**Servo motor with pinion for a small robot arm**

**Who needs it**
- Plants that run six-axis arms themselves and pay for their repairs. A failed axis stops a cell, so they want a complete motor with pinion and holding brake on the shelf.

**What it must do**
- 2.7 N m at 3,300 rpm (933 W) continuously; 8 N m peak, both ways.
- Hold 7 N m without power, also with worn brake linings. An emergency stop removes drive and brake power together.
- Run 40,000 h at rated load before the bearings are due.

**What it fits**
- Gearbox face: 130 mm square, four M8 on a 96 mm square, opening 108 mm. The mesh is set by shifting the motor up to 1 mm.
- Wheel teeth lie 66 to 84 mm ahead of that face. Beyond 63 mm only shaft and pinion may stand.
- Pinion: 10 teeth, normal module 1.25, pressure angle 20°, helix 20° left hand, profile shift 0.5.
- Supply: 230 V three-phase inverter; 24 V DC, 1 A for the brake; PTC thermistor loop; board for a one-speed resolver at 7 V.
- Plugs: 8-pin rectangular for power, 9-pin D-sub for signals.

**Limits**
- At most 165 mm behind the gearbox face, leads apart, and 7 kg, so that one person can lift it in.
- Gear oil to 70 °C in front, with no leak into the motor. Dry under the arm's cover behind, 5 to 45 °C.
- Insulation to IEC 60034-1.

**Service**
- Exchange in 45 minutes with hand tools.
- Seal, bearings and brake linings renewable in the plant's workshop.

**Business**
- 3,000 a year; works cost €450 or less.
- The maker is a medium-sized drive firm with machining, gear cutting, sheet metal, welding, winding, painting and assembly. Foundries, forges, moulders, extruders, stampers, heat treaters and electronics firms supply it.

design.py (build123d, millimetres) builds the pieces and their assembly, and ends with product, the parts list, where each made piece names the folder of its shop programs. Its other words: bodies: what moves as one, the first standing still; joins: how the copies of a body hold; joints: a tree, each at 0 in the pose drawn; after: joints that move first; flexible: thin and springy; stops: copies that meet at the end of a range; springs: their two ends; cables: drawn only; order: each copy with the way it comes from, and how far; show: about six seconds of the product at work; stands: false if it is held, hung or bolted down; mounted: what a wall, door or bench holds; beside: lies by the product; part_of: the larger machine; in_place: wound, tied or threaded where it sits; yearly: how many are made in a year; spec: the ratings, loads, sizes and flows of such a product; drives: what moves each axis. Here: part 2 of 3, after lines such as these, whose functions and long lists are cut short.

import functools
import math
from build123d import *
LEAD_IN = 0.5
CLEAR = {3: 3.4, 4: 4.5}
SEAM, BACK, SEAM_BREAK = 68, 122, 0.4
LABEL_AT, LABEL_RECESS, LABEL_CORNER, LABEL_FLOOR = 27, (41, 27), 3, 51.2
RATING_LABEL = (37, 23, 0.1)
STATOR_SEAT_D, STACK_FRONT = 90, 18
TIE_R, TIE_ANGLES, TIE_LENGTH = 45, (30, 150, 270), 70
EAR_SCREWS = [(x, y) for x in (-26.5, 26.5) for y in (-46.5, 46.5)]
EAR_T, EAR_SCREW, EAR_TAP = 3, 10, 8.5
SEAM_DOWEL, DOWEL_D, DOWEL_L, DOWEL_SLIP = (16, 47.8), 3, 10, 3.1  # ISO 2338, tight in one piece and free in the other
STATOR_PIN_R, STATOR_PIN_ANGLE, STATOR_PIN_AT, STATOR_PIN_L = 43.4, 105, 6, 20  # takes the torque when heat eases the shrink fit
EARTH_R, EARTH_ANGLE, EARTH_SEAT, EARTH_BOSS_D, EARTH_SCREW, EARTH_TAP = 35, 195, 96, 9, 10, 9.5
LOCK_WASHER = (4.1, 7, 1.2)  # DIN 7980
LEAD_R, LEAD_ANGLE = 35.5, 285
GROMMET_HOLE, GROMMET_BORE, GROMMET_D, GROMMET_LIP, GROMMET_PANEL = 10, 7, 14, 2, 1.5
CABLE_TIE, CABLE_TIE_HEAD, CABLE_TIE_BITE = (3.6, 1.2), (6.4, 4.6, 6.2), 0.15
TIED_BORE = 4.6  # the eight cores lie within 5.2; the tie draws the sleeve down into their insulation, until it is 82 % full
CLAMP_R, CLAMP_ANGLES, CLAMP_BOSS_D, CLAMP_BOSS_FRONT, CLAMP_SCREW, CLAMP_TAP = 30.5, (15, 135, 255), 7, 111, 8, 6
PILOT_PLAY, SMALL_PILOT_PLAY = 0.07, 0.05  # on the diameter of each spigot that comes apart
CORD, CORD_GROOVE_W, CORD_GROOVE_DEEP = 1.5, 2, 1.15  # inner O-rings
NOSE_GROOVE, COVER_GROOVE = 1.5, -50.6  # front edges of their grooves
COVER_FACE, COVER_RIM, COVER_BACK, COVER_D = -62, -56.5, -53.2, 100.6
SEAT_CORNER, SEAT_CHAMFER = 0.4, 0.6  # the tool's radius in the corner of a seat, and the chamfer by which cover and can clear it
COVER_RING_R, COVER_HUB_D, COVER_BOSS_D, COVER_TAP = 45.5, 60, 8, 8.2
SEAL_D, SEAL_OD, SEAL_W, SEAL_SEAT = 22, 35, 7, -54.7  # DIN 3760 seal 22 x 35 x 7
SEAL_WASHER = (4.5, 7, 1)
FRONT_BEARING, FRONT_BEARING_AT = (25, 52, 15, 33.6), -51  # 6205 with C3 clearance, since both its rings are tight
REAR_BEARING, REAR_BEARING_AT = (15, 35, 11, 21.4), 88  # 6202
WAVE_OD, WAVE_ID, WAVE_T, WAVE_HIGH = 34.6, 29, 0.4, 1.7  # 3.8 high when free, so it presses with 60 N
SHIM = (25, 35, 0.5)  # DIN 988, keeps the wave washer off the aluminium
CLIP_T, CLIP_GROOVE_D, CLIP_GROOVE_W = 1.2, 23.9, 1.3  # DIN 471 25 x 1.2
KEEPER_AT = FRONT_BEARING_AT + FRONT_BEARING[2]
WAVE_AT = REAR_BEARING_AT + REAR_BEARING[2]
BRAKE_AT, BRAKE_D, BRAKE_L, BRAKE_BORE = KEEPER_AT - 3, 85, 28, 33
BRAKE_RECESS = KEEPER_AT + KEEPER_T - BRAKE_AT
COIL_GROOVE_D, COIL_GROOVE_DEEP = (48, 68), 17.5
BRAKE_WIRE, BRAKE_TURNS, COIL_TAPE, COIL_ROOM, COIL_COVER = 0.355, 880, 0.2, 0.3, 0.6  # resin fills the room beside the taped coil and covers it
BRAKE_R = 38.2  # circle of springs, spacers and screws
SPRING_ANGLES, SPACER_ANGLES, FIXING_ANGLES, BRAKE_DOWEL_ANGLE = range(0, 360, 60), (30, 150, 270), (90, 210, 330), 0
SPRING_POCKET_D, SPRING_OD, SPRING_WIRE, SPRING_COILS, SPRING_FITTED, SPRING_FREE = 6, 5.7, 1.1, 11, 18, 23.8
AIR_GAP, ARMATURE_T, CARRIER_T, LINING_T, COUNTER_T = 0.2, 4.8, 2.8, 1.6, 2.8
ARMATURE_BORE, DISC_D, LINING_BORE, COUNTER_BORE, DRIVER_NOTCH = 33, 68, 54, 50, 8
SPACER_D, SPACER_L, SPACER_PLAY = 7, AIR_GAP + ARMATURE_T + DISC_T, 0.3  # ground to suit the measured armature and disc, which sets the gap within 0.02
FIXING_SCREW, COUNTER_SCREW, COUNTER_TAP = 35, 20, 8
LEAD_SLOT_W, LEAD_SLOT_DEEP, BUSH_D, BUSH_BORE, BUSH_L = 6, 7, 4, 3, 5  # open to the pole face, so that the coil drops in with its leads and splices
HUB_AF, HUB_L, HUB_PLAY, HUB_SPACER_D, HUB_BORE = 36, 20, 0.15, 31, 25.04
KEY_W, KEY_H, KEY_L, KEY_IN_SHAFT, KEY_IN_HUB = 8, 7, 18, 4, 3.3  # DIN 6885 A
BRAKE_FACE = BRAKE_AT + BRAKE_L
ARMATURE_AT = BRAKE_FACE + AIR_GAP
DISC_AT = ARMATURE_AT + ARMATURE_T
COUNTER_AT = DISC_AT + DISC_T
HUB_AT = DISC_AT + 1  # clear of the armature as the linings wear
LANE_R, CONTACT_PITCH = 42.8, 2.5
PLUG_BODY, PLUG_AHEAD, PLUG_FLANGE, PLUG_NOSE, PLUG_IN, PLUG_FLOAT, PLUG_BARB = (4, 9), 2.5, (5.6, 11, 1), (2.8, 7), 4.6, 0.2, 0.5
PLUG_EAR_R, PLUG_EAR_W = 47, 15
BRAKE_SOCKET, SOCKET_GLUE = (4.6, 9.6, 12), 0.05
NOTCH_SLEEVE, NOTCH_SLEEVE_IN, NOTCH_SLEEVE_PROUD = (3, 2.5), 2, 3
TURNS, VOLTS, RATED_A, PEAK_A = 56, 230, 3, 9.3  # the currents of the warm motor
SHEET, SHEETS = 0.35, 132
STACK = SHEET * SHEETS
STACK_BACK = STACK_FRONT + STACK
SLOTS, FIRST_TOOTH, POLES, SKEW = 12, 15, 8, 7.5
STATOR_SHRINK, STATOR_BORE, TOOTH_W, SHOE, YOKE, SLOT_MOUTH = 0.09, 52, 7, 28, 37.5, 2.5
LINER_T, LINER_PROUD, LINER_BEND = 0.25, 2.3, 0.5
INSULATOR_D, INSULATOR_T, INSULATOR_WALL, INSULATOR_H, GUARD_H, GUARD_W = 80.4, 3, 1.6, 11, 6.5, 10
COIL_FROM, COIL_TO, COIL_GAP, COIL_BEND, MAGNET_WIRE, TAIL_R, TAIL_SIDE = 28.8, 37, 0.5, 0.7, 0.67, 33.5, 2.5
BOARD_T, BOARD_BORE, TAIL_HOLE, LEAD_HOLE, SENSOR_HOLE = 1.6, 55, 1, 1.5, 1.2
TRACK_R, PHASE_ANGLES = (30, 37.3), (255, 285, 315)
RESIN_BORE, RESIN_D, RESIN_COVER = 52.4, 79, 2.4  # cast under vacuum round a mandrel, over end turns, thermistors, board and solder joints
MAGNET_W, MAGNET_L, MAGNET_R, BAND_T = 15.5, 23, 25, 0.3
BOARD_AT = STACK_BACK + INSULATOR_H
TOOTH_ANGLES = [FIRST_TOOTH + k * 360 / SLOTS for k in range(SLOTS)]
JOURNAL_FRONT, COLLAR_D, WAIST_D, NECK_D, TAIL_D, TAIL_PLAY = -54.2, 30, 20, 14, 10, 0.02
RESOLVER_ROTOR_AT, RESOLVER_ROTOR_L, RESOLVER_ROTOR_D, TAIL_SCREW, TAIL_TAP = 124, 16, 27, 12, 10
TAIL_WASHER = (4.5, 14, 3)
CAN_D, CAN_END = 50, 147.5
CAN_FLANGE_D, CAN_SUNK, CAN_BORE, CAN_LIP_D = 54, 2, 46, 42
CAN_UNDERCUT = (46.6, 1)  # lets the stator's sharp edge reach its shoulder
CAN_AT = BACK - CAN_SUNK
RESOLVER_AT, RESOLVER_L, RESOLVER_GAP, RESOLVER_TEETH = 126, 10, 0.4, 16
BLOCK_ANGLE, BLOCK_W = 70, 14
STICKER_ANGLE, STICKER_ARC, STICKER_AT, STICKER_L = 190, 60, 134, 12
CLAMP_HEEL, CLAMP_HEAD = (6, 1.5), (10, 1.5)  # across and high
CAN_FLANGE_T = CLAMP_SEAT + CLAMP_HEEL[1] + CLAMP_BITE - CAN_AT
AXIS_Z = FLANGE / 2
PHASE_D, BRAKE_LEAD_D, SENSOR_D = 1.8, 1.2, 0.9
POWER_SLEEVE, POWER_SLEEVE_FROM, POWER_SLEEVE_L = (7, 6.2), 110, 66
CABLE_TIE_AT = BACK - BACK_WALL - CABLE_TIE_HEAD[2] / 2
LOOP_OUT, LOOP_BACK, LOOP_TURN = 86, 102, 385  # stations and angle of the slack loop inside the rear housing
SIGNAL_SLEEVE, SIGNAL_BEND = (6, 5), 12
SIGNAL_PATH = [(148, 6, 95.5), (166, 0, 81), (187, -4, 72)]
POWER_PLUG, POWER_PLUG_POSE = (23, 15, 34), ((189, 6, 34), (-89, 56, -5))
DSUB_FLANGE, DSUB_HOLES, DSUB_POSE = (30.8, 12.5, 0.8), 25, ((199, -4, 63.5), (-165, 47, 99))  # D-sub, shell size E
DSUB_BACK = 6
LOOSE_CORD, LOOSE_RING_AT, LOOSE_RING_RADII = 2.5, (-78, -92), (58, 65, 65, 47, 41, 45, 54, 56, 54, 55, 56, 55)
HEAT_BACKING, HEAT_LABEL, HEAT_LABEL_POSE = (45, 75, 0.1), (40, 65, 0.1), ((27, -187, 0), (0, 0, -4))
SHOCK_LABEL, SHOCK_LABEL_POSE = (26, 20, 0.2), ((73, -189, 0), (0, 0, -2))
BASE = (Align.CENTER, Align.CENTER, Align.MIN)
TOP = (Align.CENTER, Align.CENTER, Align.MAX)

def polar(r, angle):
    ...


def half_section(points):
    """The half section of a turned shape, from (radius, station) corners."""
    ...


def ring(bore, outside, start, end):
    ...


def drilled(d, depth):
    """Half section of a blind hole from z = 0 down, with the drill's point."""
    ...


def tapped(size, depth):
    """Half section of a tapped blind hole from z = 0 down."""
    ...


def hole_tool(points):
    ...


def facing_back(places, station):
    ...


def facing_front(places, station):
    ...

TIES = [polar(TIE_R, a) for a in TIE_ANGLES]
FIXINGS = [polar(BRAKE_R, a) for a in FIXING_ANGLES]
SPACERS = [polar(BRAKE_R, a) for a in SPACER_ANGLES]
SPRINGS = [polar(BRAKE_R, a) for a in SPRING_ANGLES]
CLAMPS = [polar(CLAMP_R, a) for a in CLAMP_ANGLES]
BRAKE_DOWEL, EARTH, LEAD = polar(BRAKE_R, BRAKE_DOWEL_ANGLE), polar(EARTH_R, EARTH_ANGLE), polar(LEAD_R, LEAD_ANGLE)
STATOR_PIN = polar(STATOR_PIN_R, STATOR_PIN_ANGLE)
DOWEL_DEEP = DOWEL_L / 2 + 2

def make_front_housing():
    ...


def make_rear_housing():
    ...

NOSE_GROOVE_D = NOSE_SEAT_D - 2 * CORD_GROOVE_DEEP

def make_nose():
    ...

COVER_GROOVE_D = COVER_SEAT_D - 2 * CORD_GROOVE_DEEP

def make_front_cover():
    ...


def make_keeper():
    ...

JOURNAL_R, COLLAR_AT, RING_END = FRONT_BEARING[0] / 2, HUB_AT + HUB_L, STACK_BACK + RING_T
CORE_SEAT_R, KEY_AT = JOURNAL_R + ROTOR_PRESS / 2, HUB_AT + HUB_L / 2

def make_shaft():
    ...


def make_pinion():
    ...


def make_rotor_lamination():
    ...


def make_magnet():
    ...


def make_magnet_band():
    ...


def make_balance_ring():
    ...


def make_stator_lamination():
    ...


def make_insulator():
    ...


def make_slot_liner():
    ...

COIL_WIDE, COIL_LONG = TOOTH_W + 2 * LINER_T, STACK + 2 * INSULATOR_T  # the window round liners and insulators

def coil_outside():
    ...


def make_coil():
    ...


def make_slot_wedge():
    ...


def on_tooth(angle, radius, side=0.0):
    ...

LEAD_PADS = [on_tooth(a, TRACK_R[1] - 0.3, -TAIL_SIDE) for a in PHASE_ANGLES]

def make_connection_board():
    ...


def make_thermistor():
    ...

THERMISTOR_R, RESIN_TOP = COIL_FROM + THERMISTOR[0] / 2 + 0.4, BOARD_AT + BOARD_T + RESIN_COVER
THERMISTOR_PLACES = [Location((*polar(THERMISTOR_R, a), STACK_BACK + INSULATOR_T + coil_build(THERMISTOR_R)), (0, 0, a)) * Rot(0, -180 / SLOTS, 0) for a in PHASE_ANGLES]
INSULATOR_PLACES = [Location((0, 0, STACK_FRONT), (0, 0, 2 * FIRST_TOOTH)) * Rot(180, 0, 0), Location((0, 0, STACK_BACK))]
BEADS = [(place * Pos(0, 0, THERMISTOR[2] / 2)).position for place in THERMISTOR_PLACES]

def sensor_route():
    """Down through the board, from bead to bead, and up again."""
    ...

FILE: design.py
def make_winding_resin():
    """Two caps, joined through the slots' mouths."""
    front, back, route = STACK_FRONT - INSULATOR_T, STACK_BACK + INSULATOR_T, sensor_route()
    with BuildPart() as resin:
        revolve(ring(RESIN_BORE, RESIN_D, STACK_FRONT - INSULATOR_H, front), Axis.Z)
        revolve(ring(RESIN_BORE, RESIN_D, back, RESIN_TOP), Axis.Z)
        with BuildSketch(Plane.XY.offset(front)):
            with PolarLocations(RESIN_BORE / 2 + 0.1, SLOTS, FIRST_TOOTH + 180 / SLOTS):
                Rectangle(COIL_FROM - RESIN_BORE / 2, SLOT_MOUTH, align=(Align.MIN, Align.CENTER))
        extrude(amount=COIL_LONG)
        revolve(ring(BOARD_BORE, INSULATOR_D, BOARD_AT, BOARD_AT + BOARD_T), Axis.Z, mode=Mode.SUBTRACT)
        with Locations(*INSULATOR_PLACES):
            add(make_insulator(), mode=Mode.SUBTRACT)
        with Locations((0, 0, STACK_FRONT + STACK / 2)):
            with PolarLocations(0, SLOTS, FIRST_TOOTH):
                add(coil_outside(), mode=Mode.SUBTRACT)
        with Locations(*THERMISTOR_PLACES):
            add(make_thermistor(), mode=Mode.SUBTRACT)
        with Locations(*facing_back(LEAD_PADS, BOARD_AT + BOARD_T)):
            Cylinder(PHASE_D / 2, RESIN_COVER, align=BASE, mode=Mode.SUBTRACT)
        with BuildSketch(Plane(route @ 0, z_dir=route % 0)):
            Circle(SENSOR_D / 2)
        sweep(path=route, mode=Mode.SUBTRACT)
    return resin.part


# ---------------------------------------------------------------- brake
BRAKE_OUTSIDE = [(BRAKE_D / 2 - LEAD_IN, 0), (BRAKE_D / 2, LEAD_IN), (BRAKE_D / 2, BRAKE_L)]
BRAKE_INSIDE = [(COVER_HUB_D / 2 + LEAD_IN, 0), (COVER_HUB_D / 2, LEAD_IN), (COVER_HUB_D / 2, BRAKE_RECESS), (BRAKE_BORE / 2, BRAKE_RECESS), (BRAKE_BORE / 2, BRAKE_L)]
SPRING_POCKET_DEEP = SPRING_FITTED - AIR_GAP
GROOVE_FLOOR, LEAD_SLOT_FLOOR = BRAKE_L - COIL_GROOVE_DEEP, BRAKE_L - LEAD_SLOT_DEEP
LEAD_EXIT = Plane((*polar(BRAKE_D / 2, LEAD_ANGLE), LEAD_SLOT_FLOOR + BUSH_D / 2), z_dir=(*polar(1, LEAD_ANGLE), 0))


def lead_slot():
    """Through the outer pole, from the coil's groove to the outside."""
    with BuildSketch(Plane.XY.offset(LEAD_SLOT_FLOOR)) as slot:
        with Locations(Location(polar(sum(COIL_GROOVE_D) / 4, LEAD_ANGLE), LEAD_ANGLE)):
            Rectangle(BRAKE_D / 2, LEAD_SLOT_W, align=(Align.MIN, Align.CENTER))
        Circle(BRAKE_D / 2, mode=Mode.INTERSECT)
    return slot.sketch


def make_brake_body():
    with BuildPart() as body:
        revolve(half_section([*BRAKE_OUTSIDE, *BRAKE_INSIDE[::-1]]), Axis.Z)
        revolve(ring(*COIL_GROOVE_D, GROOVE_FLOOR, BRAKE_L), Axis.Z, mode=Mode.SUBTRACT)
        with Locations(*facing_back(SPRINGS, BRAKE_L)):
            Hole(SPRING_POCKET_D / 2, SPRING_POCKET_DEEP)
        with Locations(*FIXINGS):
            Hole(CLEAR[4] / 2)
        with Locations(*facing_back(SPACERS, BRAKE_L)):
            add(hole_tool(tapped(4, COUNTER_TAP)), mode=Mode.SUBTRACT)
        with Locations(*facing_front([BRAKE_DOWEL], 0)):
            add(hole_tool(drilled(DOWEL_D, DOWEL_DEEP)), mode=Mode.SUBTRACT)
        extrude(lead_slot(), LEAD_SLOT_DEEP, mode=Mode.SUBTRACT)
    return body.part


def coil_section(inset):
    """Half section of the taped brake coil, less this much all round."""
    with BuildSketch(Plane.XZ) as section:
        with Locations((sum(COIL_GROOVE_D) / 4, (GROOVE_FLOOR + BRAKE_L - COIL_COVER) / 2)):
            RectangleRounded((COIL_GROOVE_D[1] - COIL_GROOVE_D[0]) / 2 - 2 * (COIL_ROOM + inset), COIL_GROOVE_DEEP - COIL_COVER - 2 * inset, 0.7 - inset)
    return section.sketch


def lead_way():
    """The room that the brake's two leads take, from the winding outward."""
    with BuildPart() as way:
        with Locations(LEAD_EXIT):
            Cylinder(BUSH_BORE / 2, (BRAKE_D - COIL_GROOVE_D[1]) / 2 + 1, align=TOP)
    return way.part


def make_brake_coil():
    with BuildPart() as coil:
        revolve(coil_section(COIL_TAPE), Axis.Z)
    return coil.part


def make_brake_coil_tape():
    with BuildPart() as tape:
        revolve(coil_section(0), Axis.Z)
        revolve(coil_section(COIL_TAPE), Axis.Z, mode=Mode.SUBTRACT)
        add(lead_way(), mode=Mode.SUBTRACT)
    return tape.part


def make_brake_resin():
    top = BRAKE_L - AIR_GAP
    with BuildPart() as resin:
        revolve(ring(*COIL_GROOVE_D, GROOVE_FLOOR + 0.3, top), Axis.Z)
        extrude(lead_slot(), top - LEAD_SLOT_FLOOR)
        revolve(coil_section(0), Axis.Z, mode=Mode.SUBTRACT)
        add(lead_way(), mode=Mode.SUBTRACT)
        with Locations(LEAD_EXIT):
            Box(BUSH_D, BUSH_D, BUSH_L, align=TOP, mode=Mode.SUBTRACT)
    return resin.part


def make_brake_lead_bush():
    with BuildPart() as bush:
        revolve(ring(BUSH_BORE, BUSH_D, -BUSH_L, 0), Axis.Z)
    return bush.part


def notches(angles, width):
    with BuildSketch() as cuts:
        for angle in angles:
            with Locations(Location(polar(BRAKE_R + width / 2, angle), angle)):
                SlotCenterToCenter(width, width)
    return cuts.sketch


def armature_outline():
    with BuildSketch() as outline:
        Circle(BRAKE_D / 2)
        add(notches(SPACER_ANGLES, SPACER_D + SPACER_PLAY), mode=Mode.SUBTRACT)  # these ride on the spacers and take the torque
        add(notches(FIXING_ANGLES, DRIVER_NOTCH), mode=Mode.SUBTRACT)
        Circle(ARMATURE_BORE / 2, mode=Mode.SUBTRACT)
    return outline.sketch


def make_armature():
    with BuildPart() as armature:
        extrude(armature_outline(), ARMATURE_T)
    return armature.part


def counter_plate_outline():
    with BuildSketch() as outline:
        Circle(BRAKE_D / 2)
        with Locations(Location(polar(LANE_R, LEAD_ANGLE), LEAD_ANGLE)):  # an ear with a window carries the brake's plug
            RectangleRounded(2 * (PLUG_EAR_R - LANE_R), PLUG_EAR_W, 3)
            Rectangle(*(size + 2 * PLUG_FLOAT for size in PLUG_BODY), mode=Mode.SUBTRACT)
        add(notches(FIXING_ANGLES, DRIVER_NOTCH), mode=Mode.SUBTRACT)
        Circle(COUNTER_BORE / 2, mode=Mode.SUBTRACT)
    return outline.sketch


def make_counter_plate():
    with BuildPart() as plate:
        extrude(counter_plate_outline(), COUNTER_T)
        with Locations(*SPACERS):
            Hole(CLEAR[4] / 2)
    return plate.part


def make_brake_spacer():
    with BuildPart() as spacer:
        revolve(ring(CLEAR[4] - 0.3, SPACER_D, 0, SPACER_L), Axis.Z)
    return spacer.part


def make_brake_spring():
    with BuildPart() as spring:
        revolve(ring(SPRING_OD - 2 * SPRING_WIRE, SPRING_OD, 0, SPRING_FITTED), Axis.Z)
    return spring.part


def make_friction_disc():
    """The steel carrier of the two linings."""
    with BuildPart() as disc:
        with BuildSketch():
            Circle(DISC_D / 2)
            RegularPolygon((HUB_AF + HUB_PLAY) / 2, 6, major_radius=False, mode=Mode.SUBTRACT)
        extrude(amount=CARRIER_T)
    return disc.part


SOCKET_AT = STACK_FRONT - BRAKE_SOCKET[2]
CONTACTS = [(0, side * CONTACT_PITCH / 2) for side in (-1, 1)]


def plug_nose(play):
    """Square on one side and round on the other, so that it goes in one way only."""
    with BuildSketch() as nose:
        Rectangle(*(size + play for size in PLUG_NOSE))
        fillet(nose.vertices().group_by(Axis.X)[-1], 1.2)
    return nose.sketch


def make_brake_plug():
    """With z = 0 on the counter plate's friction face."""
    (thick, wide), tip = PLUG_BODY, SOCKET_AT + PLUG_IN - COUNTER_AT
    with BuildPart() as plug:
        with Locations((0, 0, COUNTER_T)):
            Box(thick, wide, COUNTER_T + PLUG_AHEAD, align=TOP)
            Box(*PLUG_FLANGE, align=BASE)
        extrude(plug_nose(0), tip)
        chamfer(plug.faces().sort_by(Axis.Z)[-1].edges(), 0.4)
        for side in (-1, 1):  # a sprung barb on each side
            with BuildSketch(Plane.YZ):
                Polygon(*[(side * y, z) for y, z in ((wide / 2, 0), (wide / 2 + PLUG_BARB, 0), (wide / 2, -PLUG_AHEAD))][::-side], align=None)
            extrude(amount=thick / 2, both=True)
            with Locations((0, side * (wide / 2 - 0.9), COUNTER_T)):
                Box(thick, 0.6, COUNTER_T + PLUG_AHEAD, align=TOP, mode=Mode.SUBTRACT)
        with Locations(*facing_back(CONTACTS, -PLUG_AHEAD)):
            Cylinder(BRAKE_LEAD_D / 2 + 0.1, 2, align=BASE, mode=Mode.SUBTRACT)
    return plug.part


def make_brake_socket():
    thick, wide, long = BRAKE_SOCKET
    with BuildPart() as socket:
        with BuildSketch():
            SlotOverall(wide, thick, rotation=90)
        extrude(amount=long)
        extrude(plug_nose(0.2), PLUG_IN + 0.6, mode=Mode.SUBTRACT)
        chamfer(socket.faces().sort_by(Axis.Z)[0].inner_wires()[0].edges(), 0.3)
        with Locations((0, 0, long)):
            Cylinder(NOTCH_SLEEVE[0] / 2, NOTCH_SLEEVE_IN, align=TOP, mode=Mode.SUBTRACT)
    return socket.part


def make_notch_sleeve():
    with BuildPart() as sleeve:
        revolve(ring(*NOTCH_SLEEVE[::-1], -NOTCH_SLEEVE_IN, STACK + NOTCH_SLEEVE_PROUD), Axis.Z)
    return sleeve.part


HUB_CORNER_D = 40.2  # the hexagon's corners are turned off
HUB_OUTSIDE = [(HUB_AF / 2 - 0.3, 0), (HUB_CORNER_D / 2, 1), (HUB_CORNER_D / 2, HUB_L)]
HUB_INSIDE = [(HUB_BORE / 2 + LEAD_IN, HUB_L), (HUB_BORE / 2, HUB_L - LEAD_IN), (HUB_BORE / 2, 0)]


def make_brake_hub():
    with BuildPart() as hub:
        with BuildSketch():
            RegularPolygon(HUB_AF / 2, 6, major_radius=False)
        extrude(amount=HUB_L)
        revolve(half_section([*HUB_OUTSIDE, *HUB_INSIDE]), Axis.Z, mode=Mode.INTERSECT)
        Box(JOURNAL_R + KEY_IN_HUB, KEY_W, HUB_L, align=(Align.MIN, Align.CENTER, Align.MIN), mode=Mode.SUBTRACT)
    return hub.part


HUB_SPACER_BORE, HUB_SPACER_L = 2 * JOURNAL_R + 0.1, HUB_AT - KEEPER_AT


def make_hub_spacer():
    with BuildPart() as spacer:
        revolve(ring(HUB_SPACER_BORE, HUB_SPACER_D, 0, HUB_SPACER_L), Axis.Z)
        chamfer(spacer.faces().sort_by(Axis.Z)[-1].edges(), LEAD_IN)
    return spacer.part


# ---------------------------------------------------------------- resolver
CAN_FLANGE_R = (CAN_FLANGE_D - SMALL_PILOT_PLAY) / 2
CAN_OUTSIDE = [(CAN_D / 2 - 0.4, CAN_END), (CAN_D / 2, CAN_END - 0.4), (CAN_D / 2, CAN_AT + CAN_FLANGE_T), (CAN_FLANGE_R, CAN_AT + CAN_FLANGE_T), (CAN_FLANGE_R, CAN_AT + SEAT_CHAMFER), (CAN_FLANGE_R - SEAT_CHAMFER, CAN_AT)]
CAN_INSIDE = [(CAN_BORE / 2 + LEAD_IN, CAN_END), (CAN_BORE / 2, CAN_END - LEAD_IN), (CAN_BORE / 2, RESOLVER_AT), (CAN_LIP_D / 2, RESOLVER_AT), (CAN_LIP_D / 2, CAN_AT)]
BLOCK_AT = RESOLVER_AT + RESOLVER_L


def make_resolver_can():
    with BuildPart() as can:
        revolve(half_section([*CAN_OUTSIDE, *CAN_INSIDE[::-1]]), Axis.Z)
        revolve(ring(CAN_LIP_D, CAN_UNDERCUT[0], RESOLVER_AT, RESOLVER_AT + CAN_UNDERCUT[1]), Axis.Z, mode=Mode.SUBTRACT)
        with Locations(Location((0, 0, BLOCK_AT), (0, 0, BLOCK_ANGLE))):  # the terminal block lies in this slot and keys the stator
            Box(CAN_D, BLOCK_W + 0.2, CAN_END - BLOCK_AT, align=(Align.MIN, Align.CENTER, Align.MIN), mode=Mode.SUBTRACT)
    return can.part


def make_resolver_stator():
    bore, yoke = RESOLVER_ROTOR_D / 2 + RESOLVER_GAP, CAN_LIP_D / 2 - 1
    with BuildPart() as stator:
        revolve(ring(2 * yoke, CAN_BORE - 0.05, 0, RESOLVER_L), Axis.Z)
        with PolarLocations((bore + yoke + 1) / 2, RESOLVER_TEETH):
            Box(yoke + 1 - bore, 2.4, RESOLVER_L, align=BASE)
        with Locations((0, 0, RESOLVER_L / 2)):
            with PolarLocations((bore + yoke) / 2, RESOLVER_TEETH):  # a coil on each tooth
                Box(3.6, 5, RESOLVER_L + 4)
    return stator.part


def make_resolver_terminal_block():
    with BuildPart() as block:
        revolve(ring(CAN_LIP_D - 2, CAN_BORE - 0.4, 0, 3), Axis.Z)
        with BuildSketch():
            Circle(CAN_D / 2)
            Circle(CAN_LIP_D / 2 - 1, mode=Mode.SUBTRACT)
            Rectangle(CAN_D, BLOCK_W, align=(Align.MIN, Align.CENTER), mode=Mode.INTERSECT)
        extrude(amount=CAN_END - BLOCK_AT)
    return block.part


def make_resolver_rotor():
    with BuildPart() as rotor:
        revolve(ring(TAIL_D, NECK_D + 2, 0, RESOLVER_ROTOR_L), Axis.Z)
        chamfer(rotor.faces().sort_by(Axis.Z)[0].inner_wires()[0].edges(), LEAD_IN)
        revolve(ring(TAIL_D, RESOLVER_ROTOR_D, RESOLVER_AT - RESOLVER_ROTOR_AT, BLOCK_AT - RESOLVER_ROTOR_AT), Axis.Z)
    return rotor.part


def make_resolver_washer():
    with BuildPart() as disc:
        add(washer(*TAIL_WASHER))
        chamfer(disc.faces().sort_by(Axis.Z)[-1].outer_wire().edges(), LEAD_IN)
    return disc.part


def make_resolver_clamp():
    with BuildPart() as clamp:
        revolve(ring(CLEAR[3] - 0.2, CLAMP_HEEL[0], -CLAMP_HEEL[1], 0), Axis.Z)
        revolve(ring(CLEAR[3] - 0.2, CLAMP_HEAD[0], 0, CLAMP_HEAD[1]), Axis.Z)
    return clamp.part


def make_resolver_label():
    with BuildPart() as label:
        revolve(ring(CAN_D, CAN_D + 0.2, 0, STICKER_L), Axis.Z, STICKER_ARC)
    return label.part


# ---------------------------------------------------------------- standard parts
def socket_screw(size, length):
    """ISO 4762."""
    head, key = {3: (5.5, 2.5), 4: (7, 3)}[size]
    with BuildPart() as screw:
        Cylinder(head / 2, size, align=BASE)
        chamfer(screw.faces().sort_by(Axis.Z)[-1].edges(), 0.1 * size)
        Cylinder(size / 2, length, align=TOP)
        chamfer(screw.faces().sort_by(Axis.Z)[0].edges(), 0.12 * size)
        with BuildSketch(Plane.XY.offset(size)):
            RegularPolygon(key / 2, 6, major_radius=False)
        extrude(amount=-0.55 * size, mode=Mode.SUBTRACT)
    return screw.part


def button_screw(length):
    """ISO 7380 M4."""
    head, high, crown, key = 7.6, 2.2, 3.1, 2.5
    with BuildPart() as screw:
        with BuildSketch(Plane.XZ):
            with BuildLine():
                Polyline((crown / 2, high), (0, high), (0, -length), (1.55, -length), (2, 0.48 - length), (2, 0), (head / 2, 0), (head / 2, 0.33))
                RadiusArc((head / 2, 0.33), (crown / 2, high), -4.4)
            make_face()
        revolve(axis=Axis.Z)
        with BuildSketch(Plane.XY.offset(high)):
            RegularPolygon(key / 2, 6, major_radius=False)
        extrude(amount=-0.6 * high, mode=Mode.SUBTRACT)
    return screw.part


def washer(bore, outside, thick):
    with BuildPart() as disc:
        revolve(ring(bore, outside, 0, thick), Axis.Z)
    return disc.part


def raceway(bore, outside, width):
    """Half section of the groove in which the balls run."""
    with BuildSketch(Plane.XZ) as groove:
        with Locations(((bore + outside) / 4, width / 2)):
            Circle(0.15 * (outside - bore))
    return groove.sketch


def inner_ring(bore, outside, width, shoulder):
    with BuildPart() as inner:
        revolve(ring(bore, shoulder, 0, width), Axis.Z)
        revolve(raceway(bore, outside, width), Axis.Z, mode=Mode.SUBTRACT)
    return inner.part


def outer_ring(bore, outside, width, shoulder):
    with BuildPart() as outer:
        revolve(ring(shoulder + 0.1, outside, 0, width), Axis.Z)
        revolve(raceway(bore + 0.05, outside, width), Axis.Z)
        for face in (0, width - 0.3):
            revolve(ring(shoulder, outside - 0.3 * (outside - shoulder), face, face + 0.3), Axis.Z, mode=Mode.SUBTRACT)
    return outer.part


def o_ring(groove_d):
    with BuildPart() as seal:
        with BuildSketch(Plane.XZ):
            with Locations((groove_d / 2 + CORD / 2, 0)):
                Circle(CORD / 2)
        revolve(axis=Axis.Z)
    return seal.part


def make_shaft_seal():
    r, room = SEAL_D / 2, (SEAL_OD - SEAL_D) / 2
    case = [(0.93, 0), (1, 0.1), (1, 0.9), (0.93, 1), (0.76, 1), (0.72, 0.95), (0.72, 0.28)]
    lip = [(0.3, 0.28), (0.25, 0.42), (0.3, 0.56), (0.3, 0.76), (0.36, 0.8), (0.36, 0.88), (0.3, 0.95), (0.23, 0.95), (0, 0.72), (0.205, 0.28), (0.22, 0)]
    with BuildPart() as seal:
        with BuildSketch(Plane.XZ):
            with BuildLine():
                Polyline(*[(r + a * room, b * SEAL_W) for a, b in case], *[(r + a * SEAL_W, b * SEAL_W) for a, b in lip], close=True)
            make_face()
            with Locations((r + 0.34 * SEAL_W, 0.66 * SEAL_W)):
                Circle(0.07 * SEAL_W)  # the garter spring
        revolve(axis=Axis.Z)
    return seal.part


def make_wave_washer():
    rise = (WAVE_HIGH - WAVE_T) / 2
    rims = [Edge.make_spline([(*polar(d / 2, a), rise + rise * math.cos(math.radians(3 * a))) for a in range(0, 360, 10)], periodic=True) for d in (WAVE_ID, WAVE_OD)]
    with BuildPart() as spring:
        extrude(Face.make_surface_from_curves(*rims), amount=WAVE_T, dir=(0, 0, 1))
    return spring.part


def make_circlip():
    inner, back, lug, lug_w, gap, hole = CLIP_GROOVE_D / 2, 3, 4.4, 4, 4.2, 2
    across = (gap + lug_w) / 2
    with BuildPart() as clip:
        with BuildSketch():
            with Locations((0, 0.2 * back)):
                Circle(inner + 0.8 * back)
            with Locations((-across, -0.6 * inner), (across, -0.6 * inner)):
                Rectangle(lug_w, inner + lug, align=(Align.CENTER, Align.MAX))
            Circle(inner + lug, mode=Mode.INTERSECT)
            Circle(inner, mode=Mode.SUBTRACT)
            Rectangle(gap, inner + 2 * lug, align=(Align.CENTER, Align.MAX), mode=Mode.SUBTRACT)
            with Locations(*[(side * across, -math.sqrt((inner + lug - hole) ** 2 - across**2)) for side in (-1, 1)]):
                Circle(hole / 2, mode=Mode.SUBTRACT)
        extrude(amount=CLIP_T)
    return clip.part


def make_key():
    with BuildPart() as key:
        with BuildSketch():
            SlotOverall(KEY_L, KEY_W)
        extrude(amount=KEY_H)
        chamfer(key.faces().filter_by(Plane.XY).edges(), 0.3)
    return key.part


def dowel_pin(length):
    with BuildPart() as dowel:
        Cylinder(DOWEL_D / 2, length, align=BASE)
        chamfer(dowel.edges().filter_by(GeomType.CIRCLE), 0.3)
    return dowel.part


def make_grommet():
    with BuildPart() as grommet:
        with Locations((0, 0, GROMMET_LIP / 2), (0, 0, -GROMMET_PANEL - GROMMET_LIP / 2)):
            Cylinder(GROMMET_D / 2, GROMMET_LIP)
        fillet(grommet.edges().filter_by(GeomType.CIRCLE), 0.4 * GROMMET_LIP)
        Cylinder(GROMMET_HOLE / 2, GROMMET_PANEL, align=TOP)
        Hole(GROMMET_BORE / 2)
    return grommet.part


SLEEVE_WALL = (POWER_SLEEVE[0] - POWER_SLEEVE[1]) / 2


def make_cable_tie():
    """Drawn tight round the power sleeve, with its tail cut off."""
    (wide, thick), r = CABLE_TIE, TIED_BORE / 2 + SLEEVE_WALL - CABLE_TIE_BITE
    with BuildPart() as tie:
        revolve(ring(2 * r, 2 * (r + thick), -wide / 2, wide / 2), Axis.Z)
        with Locations((0, -r - (thick + CABLE_TIE_HEAD[1]) / 2)):
            Box(*CABLE_TIE_HEAD)
            Box(3 * thick, CABLE_TIE_HEAD[1], wide + 0.2, mode=Mode.SUBTRACT)  # room for the strap's end and the pawl
            Box(thick, CABLE_TIE_HEAD[1], wide)
    return tie.part


def make_lock_washer():
    with BuildPart() as lock:
        add(washer(*LOCK_WASHER))
        with Locations(Location((LOCK_WASHER[1] / 2, 0, LOCK_WASHER[2] / 2), (30, 0, 0))):
            Box(LOCK_WASHER[1] / 2, 0.25, 4 * LOCK_WASHER[2], mode=Mode.SUBTRACT)
    return lock.part


LUG_T, LUG_W, LUG_REACH, LUG_BARREL, LUG_TUBE = 0.8, 8, 12, 6, 3.4  # DIN 46234 4-1


def make_earth_lug():
    with BuildPart() as lug:
        with BuildSketch():
            Circle(LUG_W / 2)
            Rectangle(LUG_REACH - LUG_BARREL + 1, LUG_TUBE - 1, align=(Align.MIN, Align.CENTER))
            Circle(CLEAR[4] / 2 - 0.1, mode=Mode.SUBTRACT)
        extrude(amount=LUG_T)
        with Locations(Location((LUG_REACH, 0, LUG_TUBE / 2), (0, 90, 0))):
            Cylinder(LUG_TUBE / 2, LUG_BARREL, align=TOP)
            Cylinder(LUG_TUBE / 2 - LUG_T, LUG_BARREL - 1, align=TOP, mode=Mode.SUBTRACT)
    return lug.part


# ---------------------------------------------------------------- leads, plugs and what comes loose
def make_power_sleeve():
    """As the tie draws it in."""
    free, tied, middle, strap, head = POWER_SLEEVE[1] / 2, TIED_BORE / 2, CABLE_TIE_AT - POWER_SLEEVE_FROM, CABLE_TIE[0] / 2, CABLE_TIE_HEAD[2] / 2
    bore = [(free, 0), (free, middle - head - 0.4), (tied, middle - strap), (tied, middle + strap), (free, middle + head + 0.4), (free, POWER_SLEEVE_L)]
    with BuildPart() as sleeve:
        revolve(half_section([*bore, *[(r + SLEEVE_WALL, z) for r, z in bore[::-1]]]), Axis.Z)
    return sleeve.part


def signal_route():
    with BuildLine() as route:
        FilletPolyline(*[Vector(p) - Vector(SIGNAL_PATH[0]) for p in SIGNAL_PATH], radius=SIGNAL_BEND)
    return route.wire()


def make_signal_sleeve():
    route = signal_route()
    with BuildPart() as sleeve:
        with BuildSketch(Plane(route @ 0, z_dir=route % 0)):
            Circle(SIGNAL_SLEEVE[0] / 2)
            Circle(SIGNAL_SLEEVE[1] / 2, mode=Mode.SUBTRACT)
        sweep(path=route)
    return sleeve.part


POWER_WAYS = [(x, y) for y in (-3.2, 3.2) for x in (-7.5, -2.5, 2.5, 7.5)]  # upper row, then lower
WAY_DEEP = 5


def make_power_plug():
    wide, high, long = POWER_PLUG
    with BuildPart() as plug:
        with BuildSketch():
            RectangleRounded(wide, high, 1)
        extrude(amount=long - 8)
        with Locations((0, 0, 0.55 * long)):  # the collar that stops in the socket
            Box(wide + 1.6, high + 1.6, 0.45 * long - 8, align=BASE)
        with GridLocations(wide, 0, 2, 1):  # a channel along each side, for the latch of the robot's socket
            Box(2.4, high - 7, 0.55 * long, align=BASE, mode=Mode.SUBTRACT)
        with GridLocations(wide - 1, high - 2, 2, 2):  # latch feet at the wire end
            Box(3, 2.6, 3, align=BASE)
        with Locations((-wide / 2 + 3, 0, long - 8)):  # a wide key and two narrow ones code it
            Box(6, high, 8, align=BASE)
        with Locations(*[(wide / 2 - 1, side * (high / 2 - 1.5), long - 8) for side in (-1, 1)]):
            Box(2, 3, 8, align=BASE)
        with Locations(*POWER_WAYS):
            Box(4, 4.6, WAY_DEEP, align=BASE, mode=Mode.SUBTRACT)
        with Locations(*facing_back(POWER_WAYS, long - 8)):
            Box(4.2, 4.6, 8, align=BASE, mode=Mode.SUBTRACT)
            Cylinder(0.8, 6.5, align=BASE)
    return plug.part


def d_outline(long, short, station):
    with BuildSketch(Plane.XY.offset(station)) as outline:
        Trapezoid(long, short, 80)
        fillet(outline.vertices(), short / 4)
    return outline.sketch


DSUB_WAYS = [(2.77 * (k - 2), -1.42) for k in range(5)] + [(2.77 * (k - 1.5), 1.42) for k in range(4)]


def make_signal_plug_shell():
    long, short, thick = DSUB_FLANGE
    with BuildPart() as shell:
        with BuildSketch():
            RectangleRounded(long, short, 1.2)
            with GridLocations(DSUB_HOLES, 0, 2, 1):
                Circle(1.55, mode=Mode.SUBTRACT)
        extrude(amount=thick)
        extrude(d_outline(18.6, 9.2, thick), 6)
        extrude(d_outline(20.2, 10.8, -2), 2)
        extrude(d_outline(17.6, 8.4, -2), 9, mode=Mode.SUBTRACT)
    return shell.part


def make_signal_plug_insert():
    with BuildPart() as insert:
        extrude(d_outline(17.6, 8.4, -DSUB_BACK), DSUB_BACK + 1)
        with Locations(*facing_back(DSUB_WAYS, 1)):
            Cylinder(0.5, 5, align=BASE)
        with Locations(*facing_back(DSUB_WAYS, -DSUB_BACK)):
            Cylinder(0.95, 2, align=BASE, mode=Mode.SUBTRACT)
    return insert.part


def label(wide, high, thick, corner=0.5):
    with BuildPart() as film:
        with BuildSketch():
            RectangleRounded(wide, high, corner)
        extrude(amount=thick)
    return film.part


def make_heat_label():
    with BuildPart() as sheet:
        add(label(*HEAT_BACKING))
        with Locations((0, 0, HEAT_BACKING[2])):
            add(label(*HEAT_LABEL, 1.5))
    return sheet.part


def make_flange_o_ring():
    places = [Vector(polar(r, k * 360 / len(LOOSE_RING_RADII))) for k, r in enumerate(LOOSE_RING_RADII)]
    with BuildPart() as seal:
        with BuildLine() as loop:
            Spline(*places, tangents=[places[(k + 1) % len(places)] - places[k - 1] for k in range(len(places))], periodic=True)
        with BuildSketch(Plane(loop.line @ 0, z_dir=loop.line % 0)):
            Circle(LOOSE_CORD / 2)
        sweep(path=loop.line)
    return seal.part


# ---------------------------------------------------------------- where things stand
MOTOR = Location(Plane.YZ.shift_origin((0, 0, AXIS_Z)))  # the motor's axis lies along x
FRONTWARD = Rot(0, 180, 0)


def at(station, place=(0, 0), angle=0.0):
    return MOTOR * Location((*place, station), (0, 0, angle))


def point(station, place=(0, 0)):
    return [round(v, 2) for v in at(station, place).position]


LANE = polar(LANE_R, LEAD_ANGLE)
LUG_PLACE = at(EARTH_SEAT, EARTH, EARTH_ANGLE - 80) * FRONTWARD
POWER_PLUG_PLACE, DSUB_PLACE = Location(*POWER_PLUG_POSE), Location(*DSUB_POSE)

if __name__ == "__main__":
    stator_sheet, rotor_sheet, insulator, liner, coil, magnet = make_stator_lamination(), make_rotor_lamination(), make_insulator(), make_slot_liner(), make_coil(), make_magnet()
    spring, spacer, clamp, dowel, seal_washer = make_brake_spring(), make_brake_spacer(), make_resolver_clamp(), dowel_pin(DOWEL_L), washer(*SEAL_WASHER)
    wedge, thermistor, lining, counter_screw = make_slot_wedge(), make_thermistor(), washer(LINING_BORE, DISC_D, LINING_T), button_screw(COUNTER_SCREW)
    tie_screw, ear_screw, fixing_screw, clamp_screw = [socket_screw(*size) for size in ((4, TIE_LENGTH), (4, EAR_SCREW), (4, FIXING_SCREW), (3, CLAMP_SCREW))]
    assembly = Compound(children=[
        at(0) * make_front_housing(),  # Front housing-1
        at(0) * make_rear_housing(),  # Rear housing-1
        at(0) * make_nose(),  # Nose-1
        at(0) * make_front_cover(),  # Front cover-1
        at(NOSE_GROOVE + CORD_GROOVE_W / 2) * o_ring(NOSE_GROOVE_D),  # Nose O-ring-1
        at(COVER_GROOVE + CORD_GROOVE_W / 2) * o_ring(COVER_GROOVE_D),  # Cover O-ring-1
        at(SEAL_SEAT) * FRONTWARD * make_shaft_seal(),  # Shaft seal-1
        *[at(COVER_RIM, p) * FRONTWARD * seal_washer for p in TIES],  # Sealing washer
        *[at(COVER_RIM - SEAL_WASHER[2], p) * FRONTWARD * tie_screw for p in TIES],  # Cover screw
        *[at(SEAM + EAR_T, p) * ear_screw for p in EAR_SCREWS],  # Housing screw
        at(SEAM - DOWEL_L / 2, SEAM_DOWEL) * dowel,  # Dowel-1
        at(BRAKE_AT - DOWEL_L / 2, BRAKE_DOWEL) * dowel,  # Dowel-2
        at(STATOR_PIN_AT, STATOR_PIN) * dowel_pin(STATOR_PIN_L),  # Stator pin-1
        at(0) * make_shaft(),  # Shaft-1
        at(0) * make_pinion(),  # Pinion-1
        at(FRONT_BEARING_AT) * inner_ring(*FRONT_BEARING),  # Front bearing inner ring-1
        at(FRONT_BEARING_AT) * outer_ring(*FRONT_BEARING),  # Front bearing outer ring-1
        at(FRONT_BEARING_AT - CLIP_T) * make_circlip(),  # Circlip-1
        at(KEEPER_AT) * make_keeper(),  # Bearing keeper-1
        at(REAR_BEARING_AT) * inner_ring(*REAR_BEARING),  # Rear bearing inner ring-1
        at(REAR_BEARING_AT) * outer_ring(*REAR_BEARING),  # Rear bearing outer ring-1
        at(WAVE_AT) * make_wave_washer(),  # Wave washer-1

        at(WAVE_AT + WAVE_HIGH) * washer(*SHIM),  # Shim ring-1
        *[at(STACK_FRONT + k * SHEET, angle=SKEW * (2 * k >= SHEETS)) * rotor_sheet for k in range(SHEETS)],  # Rotor lamination
        *[at(STACK_FRONT + row * (STACK - MAGNET_L), angle=SKEW * row + k * 360 / POLES) * magnet for row in (0, 1) for k in range(POLES)],  # Magnet
        at(STACK_FRONT) * make_magnet_band(),  # Magnet band-1
        at(STACK_BACK) * make_balance_ring(),  # Balance ring-1
        *[at(STACK_FRONT + k * SHEET) * stator_sheet for k in range(SHEETS)],  # Stator lamination
        *[MOTOR * place * insulator for place in INSULATOR_PLACES],  # Insulator
        *[at(STACK_FRONT - LINER_PROUD, angle=a + 180 / SLOTS) * liner for a in TOOTH_ANGLES],  # Slot liner
        *[at(STACK_FRONT + STACK / 2, angle=a) * coil for a in TOOTH_ANGLES],  # Coil
        *[at(STACK_FRONT - INSULATOR_T, angle=a + 180 / SLOTS) * wedge for a in TOOTH_ANGLES],  # Slot wedge
        *[MOTOR * place * thermistor for place in THERMISTOR_PLACES],  # Thermistor
        at(BOARD_AT) * make_connection_board(),  # Connection board-1
        at(0) * make_winding_resin(),  # Winding resin-1
        at(BRAKE_AT) * make_brake_body(),  # Brake body-1
        at(BRAKE_AT) * make_brake_coil(),  # Brake coil-1
        at(BRAKE_AT) * make_brake_coil_tape(),  # Brake coil tape-1
        at(BRAKE_AT) * make_brake_resin(),  # Brake resin-1
        at(BRAKE_AT) * Location(LEAD_EXIT) * make_brake_lead_bush(),  # Brake lead bush-1
        at(COUNTER_AT, LANE, LEAD_ANGLE) * make_brake_plug(),  # Brake plug-1
        at(SOCKET_AT, LANE, LEAD_ANGLE) * make_brake_socket(),  # Brake socket-1
        at(STACK_FRONT, LANE) * make_notch_sleeve(),  # Notch sleeve-1
        *[at(ARMATURE_AT - SPRING_FITTED, p) * spring for p in SPRINGS],  # Brake spring
        *[at(BRAKE_FACE, p) * spacer for p in SPACERS],  # Brake spacer
        at(ARMATURE_AT) * make_armature(),  # Armature-1
        at(DISC_AT + LINING_T, angle=90) * make_friction_disc(),  # Friction disc-1
        *[at(station) * lining for station in (DISC_AT, COUNTER_AT - LINING_T)],  # Brake lining
        at(COUNTER_AT) * make_counter_plate(),  # Counter plate-1
        *[at(COUNTER_AT + COUNTER_T, p) * counter_screw for p in SPACERS],  # Counter plate screw
        *[at(BRAKE_FACE, p) * fixing_screw for p in FIXINGS],  # Brake screw
        at(HUB_AT, angle=90) * make_brake_hub(),  # Brake hub-1
        at(KEEPER_AT) * make_hub_spacer(),  # Hub spacer-1
        MOTOR * Location(Plane((0, JOURNAL_R - KEY_IN_SHAFT, KEY_AT), (0, 0, 1), (0, 1, 0))) * make_key(),  # Key-1
        at(0) * make_resolver_can(),  # Resolver can-1
        at(RESOLVER_AT) * make_resolver_stator(),  # Resolver stator-1
        at(BLOCK_AT, angle=BLOCK_ANGLE) * make_resolver_terminal_block(),  # Resolver terminal block-1
        at(RESOLVER_ROTOR_AT) * make_resolver_rotor(),  # Resolver rotor-1
        at(RESOLVER_ROTOR_AT + RESOLVER_ROTOR_L) * make_resolver_washer(),  # Resolver washer-1
        at(RESOLVER_ROTOR_AT + RESOLVER_ROTOR_L + TAIL_WASHER[2]) * socket_screw(4, TAIL_SCREW),  # Resolver screw-1
        *[at(CAN_AT + CAN_FLANGE_T, p) * clamp for p in CLAMPS],  # Resolver clamp
        *[at(CAN_AT + CAN_FLANGE_T + CLAMP_HEAD[1], p) * clamp_screw for p in CLAMPS],  # Clamp screw
        at(STICKER_AT, angle=STICKER_ANGLE) * make_resolver_label(),  # Resolver label-1
        LUG_PLACE * make_earth_lug(),  # Earth lug-1
        at(EARTH_SEAT - LUG_T, EARTH) * FRONTWARD * make_lock_washer(),  # Lock washer-1
        at(EARTH_SEAT - LUG_T - LOCK_WASHER[2], EARTH) * FRONTWARD * socket_screw(4, EARTH_SCREW),  # Earth screw-1
        at(BACK, LEAD) * make_grommet(),  # Grommet-1
        at(POWER_SLEEVE_FROM, LEAD) * make_power_sleeve(),  # Power sleeve-1
        at(CABLE_TIE_AT, LEAD, LEAD_ANGLE) * make_cable_tie(),  # Cable tie-1
        POWER_PLUG_PLACE * make_power_plug(),  # Power plug-1
        Location(SIGNAL_PATH[0]) * make_signal_sleeve(),  # Signal sleeve-1
        DSUB_PLACE * make_signal_plug_shell(),  # Signal plug shell-1
        DSUB_PLACE * make_signal_plug_insert(),  # Signal plug insert-1
        MOTOR * Location(Plane((0, LABEL_FLOOR, LABEL_AT), (1, 0, 0), (0, 1, 0))) * label(*RATING_LABEL, 2),  # Rating label-1
        Location((*LOOSE_RING_AT, LOOSE_CORD / 2)) * make_flange_o_ring(),  # Flange O-ring-1
        Location(*HEAT_LABEL_POSE) * make_heat_label(),  # Heat label-1
        Location(*SHOCK_LABEL_POSE) * label(*SHOCK_LABEL),  # Shock label-1
    ])


def copies(piece, count):
    return [f"{piece}-{k + 1}" for k in range(count)]


def one_by_one(names, way, travel):
    return [{"put": [name], "from": way, "travel": travel} for name in names]


def way_through(place, heading):
    return ["stator", [round(v, 2) for v in place], [round(v, 3) for v in Vector(heading).normalized()]]


def inside(station, place, across=(0, 0), along=1):
    """A point of a wire in the motor's own coordinates, with its heading across and along the axis."""
    return way_through(at(station, place).position, (along, *across))


def on(place, spot, heading):
    """A point of a wire on a placed piece."""
    return way_through((place * Location(spot)).position, (place * Location(heading)).position - place.position)


def wire(d, colour, *points):
    return {"d": d, "finish": colour + " plastic", "through": list(points)}


def power_core(r, angle, way, *loop):
    """Through the power sleeve, at this place in its bore, and into one way of the plug."""
    place = Vector(LEAD) + Vector(polar(r, angle))
    place = (place.X, place.Y)
    return [inside(POWER_SLEEVE_FROM - 1, place), inside(POWER_SLEEVE_FROM + POWER_SLEEVE_L, place), *[way_through(*p) for p in loop],
            on(POWER_PLUG_PLACE, (*POWER_WAYS[way], -0.5), (0, 0, 1)), on(POWER_PLUG_PLACE, (*POWER_WAYS[way], WAY_DEEP), (0, 0, 1))]


def slack_loop(start, r):
    """Round the inside of the rear housing at this radius and back to the sleeve: 70 mm or more of slack, which keeps every pull off the joints."""
    start, turn, end = start + 12, LOOP_TURN - math.degrees((LOOP_BACK - LOOP_OUT) / 2 / r), LEAD_ANGLE + 15
    along = lambda station, angle, way: inside(station, polar(r, angle), polar(way, angle + 90), 0)
    return [*[along(LOOP_OUT, angle, 1) for angle in (start, (start + turn) / 2, turn)], inside((LOOP_OUT + LOOP_BACK) / 2, polar(r, LOOP_TURN)),
            *[along(LOOP_BACK, angle, -1) for angle in (turn, (turn + end) / 2, end)]]


def phase_lead(k):
    return [inside(BOARD_AT, LEAD_PADS[k]), inside(RESIN_TOP, LEAD_PADS[k]), *slack_loop(PHASE_ANGLES[k] - 4, TAIL_R + 2 * k)]


def lane(r, across):
    return on_tooth(LEAD_ANGLE, r, across)


def brake_coil_lead(side):
    """Out of the magnet body's slot and past the armature to the plug."""
    outward, leave, across = polar(1, LEAD_ANGLE), BRAKE_AT + LEAD_EXIT.origin.Z, side * BRAKE_LEAD_D / 2
    return [inside(leave, lane(COIL_GROOVE_D[1] / 2 - COIL_ROOM - COIL_TAPE, across), outward, 0), inside(leave, lane(BRAKE_D / 2 - 0.7, across), outward, 0), inside(leave + 4, lane(BRAKE_D / 2 + 3.3, across)),
            *[inside(COUNTER_AT - PLUG_AHEAD + depth, lane(LANE_R, side * CONTACT_PITCH / 2)) for depth in (0, 2)]]


def brake_lead(side):
    """From the socket through the sleeve in the stator's notch."""
    place = lane(LANE_R, side * BRAKE_LEAD_D / 2)
    return [inside(STACK_FRONT - NOTCH_SLEEVE_IN, place), inside(RESIN_TOP, place), *slack_loop(LEAD_ANGLE, LANE_R - 2.2 + side * 0.7)]


def sensor_run(first, last):
    """Along these stretches of the thermistors' route."""
    edges = sensor_route().order_edges()
    way = 1 if last > first else -1
    spots = [(edges[k], 0 if way > 0 else 1) for k in range(first, last + way, way)] + [(edges[last], 1 if way > 0 else 0)]
    return [on(MOTOR * Pos(edge @ t), (0, 0, 0), (edge % t) * way) for edge, t in spots]


def thermistor_lead(k):
    """From the first or the last bead up through the board."""
    run = sensor_run(2, 0) if k == 0 else sensor_run(-3, -1)
    return [*run, *slack_loop(PHASE_ANGLES[-k] + (2 * k - 1) * 180 / SLOTS, TAIL_R - 2 - 1.5 * k)]


def thermistor_link(k):
    return [on(MOTOR * Pos(bead), (0, 0, 0), BEADS[k + 1] - BEADS[k]) for bead in BEADS[k:k + 2]]


def resolver_wire(k):
    """From its pin in the terminal block, through the sleeve, to its contact in the D-sub."""
    route, start, shift = signal_route(), Vector(SIGNAL_PATH[0]), Vector(polar(1.2, 60 * k))
    lanes = [Plane(start + route @ t, x_dir=(route % t).cross(Vector(0, 0, 1)), z_dir=route % t) for t in (0, 0.4, 0.6, 0.95)]
    pin = on_tooth(BLOCK_ANGLE, CAN_D / 2, 1.3 * (k - 2.5))
    return [inside(BLOCK_AT + 1.5, pin, polar(1, BLOCK_ANGLE), 0.3), *[way_through(p.from_local_coords(shift), p.z_dir) for p in lanes], on(DSUB_PLACE, (*DSUB_WAYS[(7, 2, 1, 5, 6, 3)[k]], 2 - DSUB_BACK), (0, 0, 1))]


FRONT, REAR, UP = [-1, 0, 0], [1, 0, 0], [0, 0, 1]
STATOR_SHEETS, ROTOR_SHEETS, MAGNETS = copies("Stator lamination", SHEETS), copies("Rotor lamination", SHEETS), copies("Magnet", 2 * POLES)
COILS, LINERS, WEDGES = copies("Coil", SLOTS), copies("Slot liner", SLOTS), copies("Slot wedge", SLOTS)
THERMISTORS, LININGS = copies("Thermistor", len(PHASE_ANGLES)), copies("Brake lining", 2)
LOCKED_THREADS = [(copies("Cover screw", 3), "Front housing-1"), (copies("Housing screw", 4), "Front housing-1"), (copies("Brake screw", 3), "Front cover-1"),
                  (copies("Counter plate screw", 3), "Brake body-1"), (copies("Clamp screw", 3), "Rear housing-1"), (["Resolver screw-1"], "Shaft-1")]
PAINT = "#dcdfda paint"
RESOLVER = "brushless resolver, frameless, 46 x 16, bore 10, one speed, 7 V 38 mA, 6 arcmin"
DSUB = "D-sub plug, 9 pins, crimp contacts, 5 A"
FRONT_BEARING_TYPE = "deep groove ball bearing 6205, sealed both sides, C3 clearance, dynamic load rating 14.8 kN at least"
RESIN = "epoxy potting resin, mineral filled, class F, 1 W/(m K)"

product = {
    "name": "Robot servo motor with pinion",
    "yearly": 3000,
    "part_of": "industrial robot arm",
    "stands": False,
    "mounted": ["Front housing-1"],
    "beside": ["Flange O-ring-1", "Heat label-1", "Shock label-1"],
    "pieces": {
        "Front housing": {"folder": "front_housing", "material": "aluminium A356", "finish": PAINT},
        "Rear housing": {"folder": "rear_housing", "material": "aluminium A380", "finish": PAINT},
        "Nose": {"folder": "nose", "material": "structural steel S355", "finish": "nickel steel"},
        "Front cover": {"folder": "front_cover", "material": "aluminium A380", "finish": "aluminium"},  # impregnated with resin and leak-tested after turning
        "Shaft": {"folder": "shaft", "material": "alloy steel 42CrMo4", "finish": "bright steel"},
        "Pinion": {"folder": "pinion", "material": "case-hardening steel 16MnCr5", "finish": "oiled steel"},
        "Bearing keeper": {"folder": "bearing_keeper", "material": "stainless steel 304", "finish": "stainless steel"},
        "Rotor lamination": {"folder": "rotor_lamination", "material": "electrical steel M270-35A", "finish": "steel"},
        "Balance ring": {"folder": "balance_ring", "material": "stainless steel 303", "finish": "stainless steel"},
        "Stator lamination": {"folder": "stator_lamination", "material": "electrical steel M270-35A", "finish": "steel"},
        "Insulator": {"folder": "insulator", "material": "PBT-GF30 V0", "finish": "cream plastic"},
        "Slot liner": {"folder": "slot_liner", "material": "PET", "finish": "white plastic", "flexible": True},  # NMN, polyester film faced with aramid paper: class F, 155 C
        "Slot wedge": {"folder": "slot_wedge", "material": "PBT-GF30 V0", "finish": "cream plastic"},
        "Connection board": {"folder": "connection_board", "material": "FR4", "finish": "green plastic"},
        "Brake body": {"folder": "brake_body", "material": "free-cutting steel 11SMnPb30", "finish": "zinc steel"},
        "Brake spring": {"folder": "brake_spring", "material": "spring steel", "finish": "spring steel"},
        "Brake spacer": {"folder": "brake_spacer", "material": "free-cutting steel 11SMnPb30", "finish": "bright steel"},
        "Armature": {"folder": "armature", "material": "mild steel S235", "finish": "phosphated steel"},
        "Friction disc": {"folder": "friction_disc", "material": "mild steel S235", "finish": "phosphated steel"},
        "Counter plate": {"folder": "counter_plate", "material": "mild steel S235", "finish": "phosphated steel"},
        "Brake hub": {"folder": "brake_hub", "material": "steel C45", "finish": "phosphated steel"},
        "Hub spacer": {"folder": "hub_spacer", "material": "structural steel S355", "finish": "phosphated steel"},
        "Resolver can": {"folder": "resolver_can", "material": "stainless steel 304", "finish": "stainless steel"},
        "Resolver washer": {"folder": "resolver_washer", "material": "steel C45", "finish": "zinc steel"},
        "Coil": {"bought": f"enamelled copper winding wire {MAGNET_WIRE}, class F, {TURNS} turns", "material": "copper", "finish": "copper", "grams": 25},
        "Winding resin": {"bought": RESIN, "material": "epoxy", "finish": "black plastic", "grams": 62},
        "Brake coil": {"bought": f"self-bonding enamelled copper wire {BRAKE_WIRE}, class F, {BRAKE_TURNS} turns, 28 ohm, 24 V 21 W", "material": "copper", "finish": "copper", "grams": 141},
        "Brake coil tape": {"bought": "glass cloth insulating tape 0.1, class F, half lapped", "material": "glass fibre", "finish": "white plastic", "grams": 2.5},
        "Brake resin": {"bought": RESIN, "material": "epoxy", "finish": "black plastic", "grams": 4.5},
        "Brake lining": {"bought": f"moulded brake lining ring {LINING_BORE} x {DISC_D} x {LINING_T}, ground, for holding brakes, friction 0.4 (0.35 at least) on dry steel", "material": "organic friction lining", "finish": "brown plastic", "grams": 4.1},
        "Brake plug": {"bought": "blind-mate plug, 2 crimp contacts, pitch 2.5, keyed, floating panel mount, 50 V 3 A", "material": "PA66", "finish": "natural white nylon", "grams": 0.5},
        "Brake socket": {"bought": "blind-mate socket, 2 crimp contacts, pitch 2.5, keyed, 50 V 3 A", "material": "PA66", "finish": "natural white nylon", "grams": 0.5},
        "Notch sleeve": {"bought": "varnished glass insulating sleeve 2.5 x 0.25, class F", "material": "glass fibre", "finish": "cream plastic", "grams": 0.15},
        "Magnet": {"bought": "neodymium segment magnet N42SH 15.5 x 23 x 4", "material": "neodymium", "finish": "nickel", "grams": 9.6},
        "Magnet band": {"bought": "glass-fibre epoxy tube 50 x 0.3", "material": "glass fibre epoxy", "finish": "black plastic", "grams": 4},
        "Thermistor": {"bought": "PTC thermistor 130 C, one bead of a DIN 44082 triplet, PTFE leads", "material": "epoxy", "finish": "blue plastic", "grams": 0.04},
        "Resolver stator": {"bought": RESOLVER, "material": "steel", "finish": "steel", "grams": 70},
        "Resolver terminal block": {"bought": RESOLVER, "material": "PBT-GF30", "finish": "#ddd6b8 plastic", "grams": 3},
        "Resolver rotor": {"bought": RESOLVER, "material": "steel", "finish": "steel", "grams": 45},
        "Resolver clamp": {"bought": "synchro clamp for M3, head 10, step 1.5", "material": "stainless steel", "finish": "stainless steel", "grams": 1.1},
        "Front bearing inner ring": {"bought": FRONT_BEARING_TYPE, "material": "steel", "finish": "bright steel", "grams": 41},
        "Front bearing outer ring": {"bought": FRONT_BEARING_TYPE, "material": "steel", "finish": "bright steel", "grams": 88},  # with balls, cage and seals
        "Rear bearing inner ring": {"bought": "BEARING 6202"},
        "Rear bearing outer ring": {"bought": "BEARING 6202"},
        "Wave washer": {"bought": "wave spring washer for bearing 6202, 34.6 x 29 x 0.4, 60 N", "material": "spring steel", "finish": "bright steel", "grams": 0.878, "flexible": True},
        "Shim ring": {"bought": "shim ring 25 x 35 x 0.5, steel, DIN 988", "material": "steel strip, cold rolled", "finish": "steel", "grams": 1.85},
        "Circlip": {"bought": "shaft circlip DIN 471 25 x 1.2, groove 23.9 x 1.3", "material": "spring steel", "finish": "blackened spring steel", "grams": 1.838, "flexible": True},
        "Key": {"bought": f"parallel key DIN6885 A {KEY_W} x {KEY_H} x {KEY_L}, steel C45", "material": "steel C45", "finish": "bright steel", "grams": 7.16},
        "Dowel": {"bought": f"ISO2338 {DOWEL_D}x{DOWEL_L}"},
        "Stator pin": {"bought": f"ISO2338 {DOWEL_D}x{STATOR_PIN_L}"},
        "Shaft seal": {"bought": "rotary shaft seal 22 x 35 x 7, type A, FKM", "material": "rubber FKM", "finish": "black rubber", "grams": 9},
        "Nose O-ring": {"bought": "ORING 98x1.5", "material": "rubber FKM"},
        "Cover O-ring": {"bought": "ORING 96x1.5", "material": "rubber FKM"},
        "Flange O-ring": {"bought": "O-ring 110 x 2.5, NBR 70", "material": "rubber NBR", "finish": "black rubber", "grams": 2.2},
        "Sealing washer": {"bought": "bonded sealing washer M4, 4.5 x 7 x 1, FKM lip", "material": "steel", "finish": "blackened steel", "grams": 0.2},
        "Cover screw": {"bought": f"ISO4762 M4x{TIE_LENGTH}", "finish": "blackened steel"},
        "Housing screw": {"bought": f"ISO4762 M4x{EAR_SCREW}", "finish": PAINT},  # painted with the closed housing
        "Brake screw": {"bought": f"ISO4762 M4x{FIXING_SCREW}"},
        "Counter plate screw": {"bought": f"ISO7380 M4x{COUNTER_SCREW}"},
        "Resolver screw": {"bought": f"ISO4762 M4x{TAIL_SCREW}"},
        "Earth screw": {"bought": f"ISO4762 M4x{EARTH_SCREW}"},
        "Clamp screw": {"bought": f"ISO4762 M3x{CLAMP_SCREW}"},
        "Lock washer": {"bought": "spring lock washer M4, DIN 7980, square section, 4.1 x 7 x 1.2", "material": "zinc steel", "finish": "zinc steel", "grams": 0.188},
        "Earth lug": {"bought": "ring terminal DIN 46234, 1 mm2, M4", "material": "copper, tinned", "finish": "tin", "grams": 0.7},
        "Grommet": {"bought": "rubber grommet for a 10 mm hole, 10 x 7, 1.5 mm panel", "material": "rubber EPDM", "finish": "black rubber", "grams": 0.68, "flexible": True},
        "Cable tie": {"bought": "cable tie 3.6 x 140, nylon, 180 N, heat stabilised", "material": "pa66", "finish": "natural white nylon", "grams": 0.3, "flexible": True},
        "Brake lead bush": {"bought": "varnished glass insulating sleeve 3 x 0.5, class F", "material": "glass fibre", "finish": "cream plastic", "grams": 0.04},
        "Power sleeve": {"bought": "silicone insulating sleeve 6.2 x 0.4", "material": "silicone", "finish": "black rubber", "grams": 0.7},
        "Signal sleeve": {"bought": "silicone insulating sleeve 5 x 0.5", "material": "silicone", "finish": "#2e2c2c rubber", "grams": 0.5},
        "Power plug": {"bought": "rectangular power plug, 8 crimp pins, keyed, 600 V 13 A", "material": "PA6-GF30 V0", "finish": "black plastic", "grams": 14},
        "Signal plug shell": {"bought": DSUB, "material": "steel", "finish": "zinc steel", "grams": 3.4},
        "Signal plug insert": {"bought": DSUB, "material": "PBT-GF30 V0", "finish": "black plastic", "grams": 2},
        "Rating label": {"bought": "self-adhesive polyester label 37 x 23", "material": "PET", "finish": "white plastic", "grams": 0.1},
        "Resolver label": {"bought": "self-adhesive polyester label 26 x 12", "material": "PET", "finish": "white plastic", "grams": 0.05},
        "Heat label": {"bought": "hot-surface warning label 40 x 65 on its backing", "material": "PET", "finish": "#e4e8e4 plastic", "grams": 0.9},
        "Shock label": {"bought": "electric-shock warning label 26 x 20 on its backing", "material": "PET", "finish": "#f0d818 plastic", "grams": 0.15},
    },
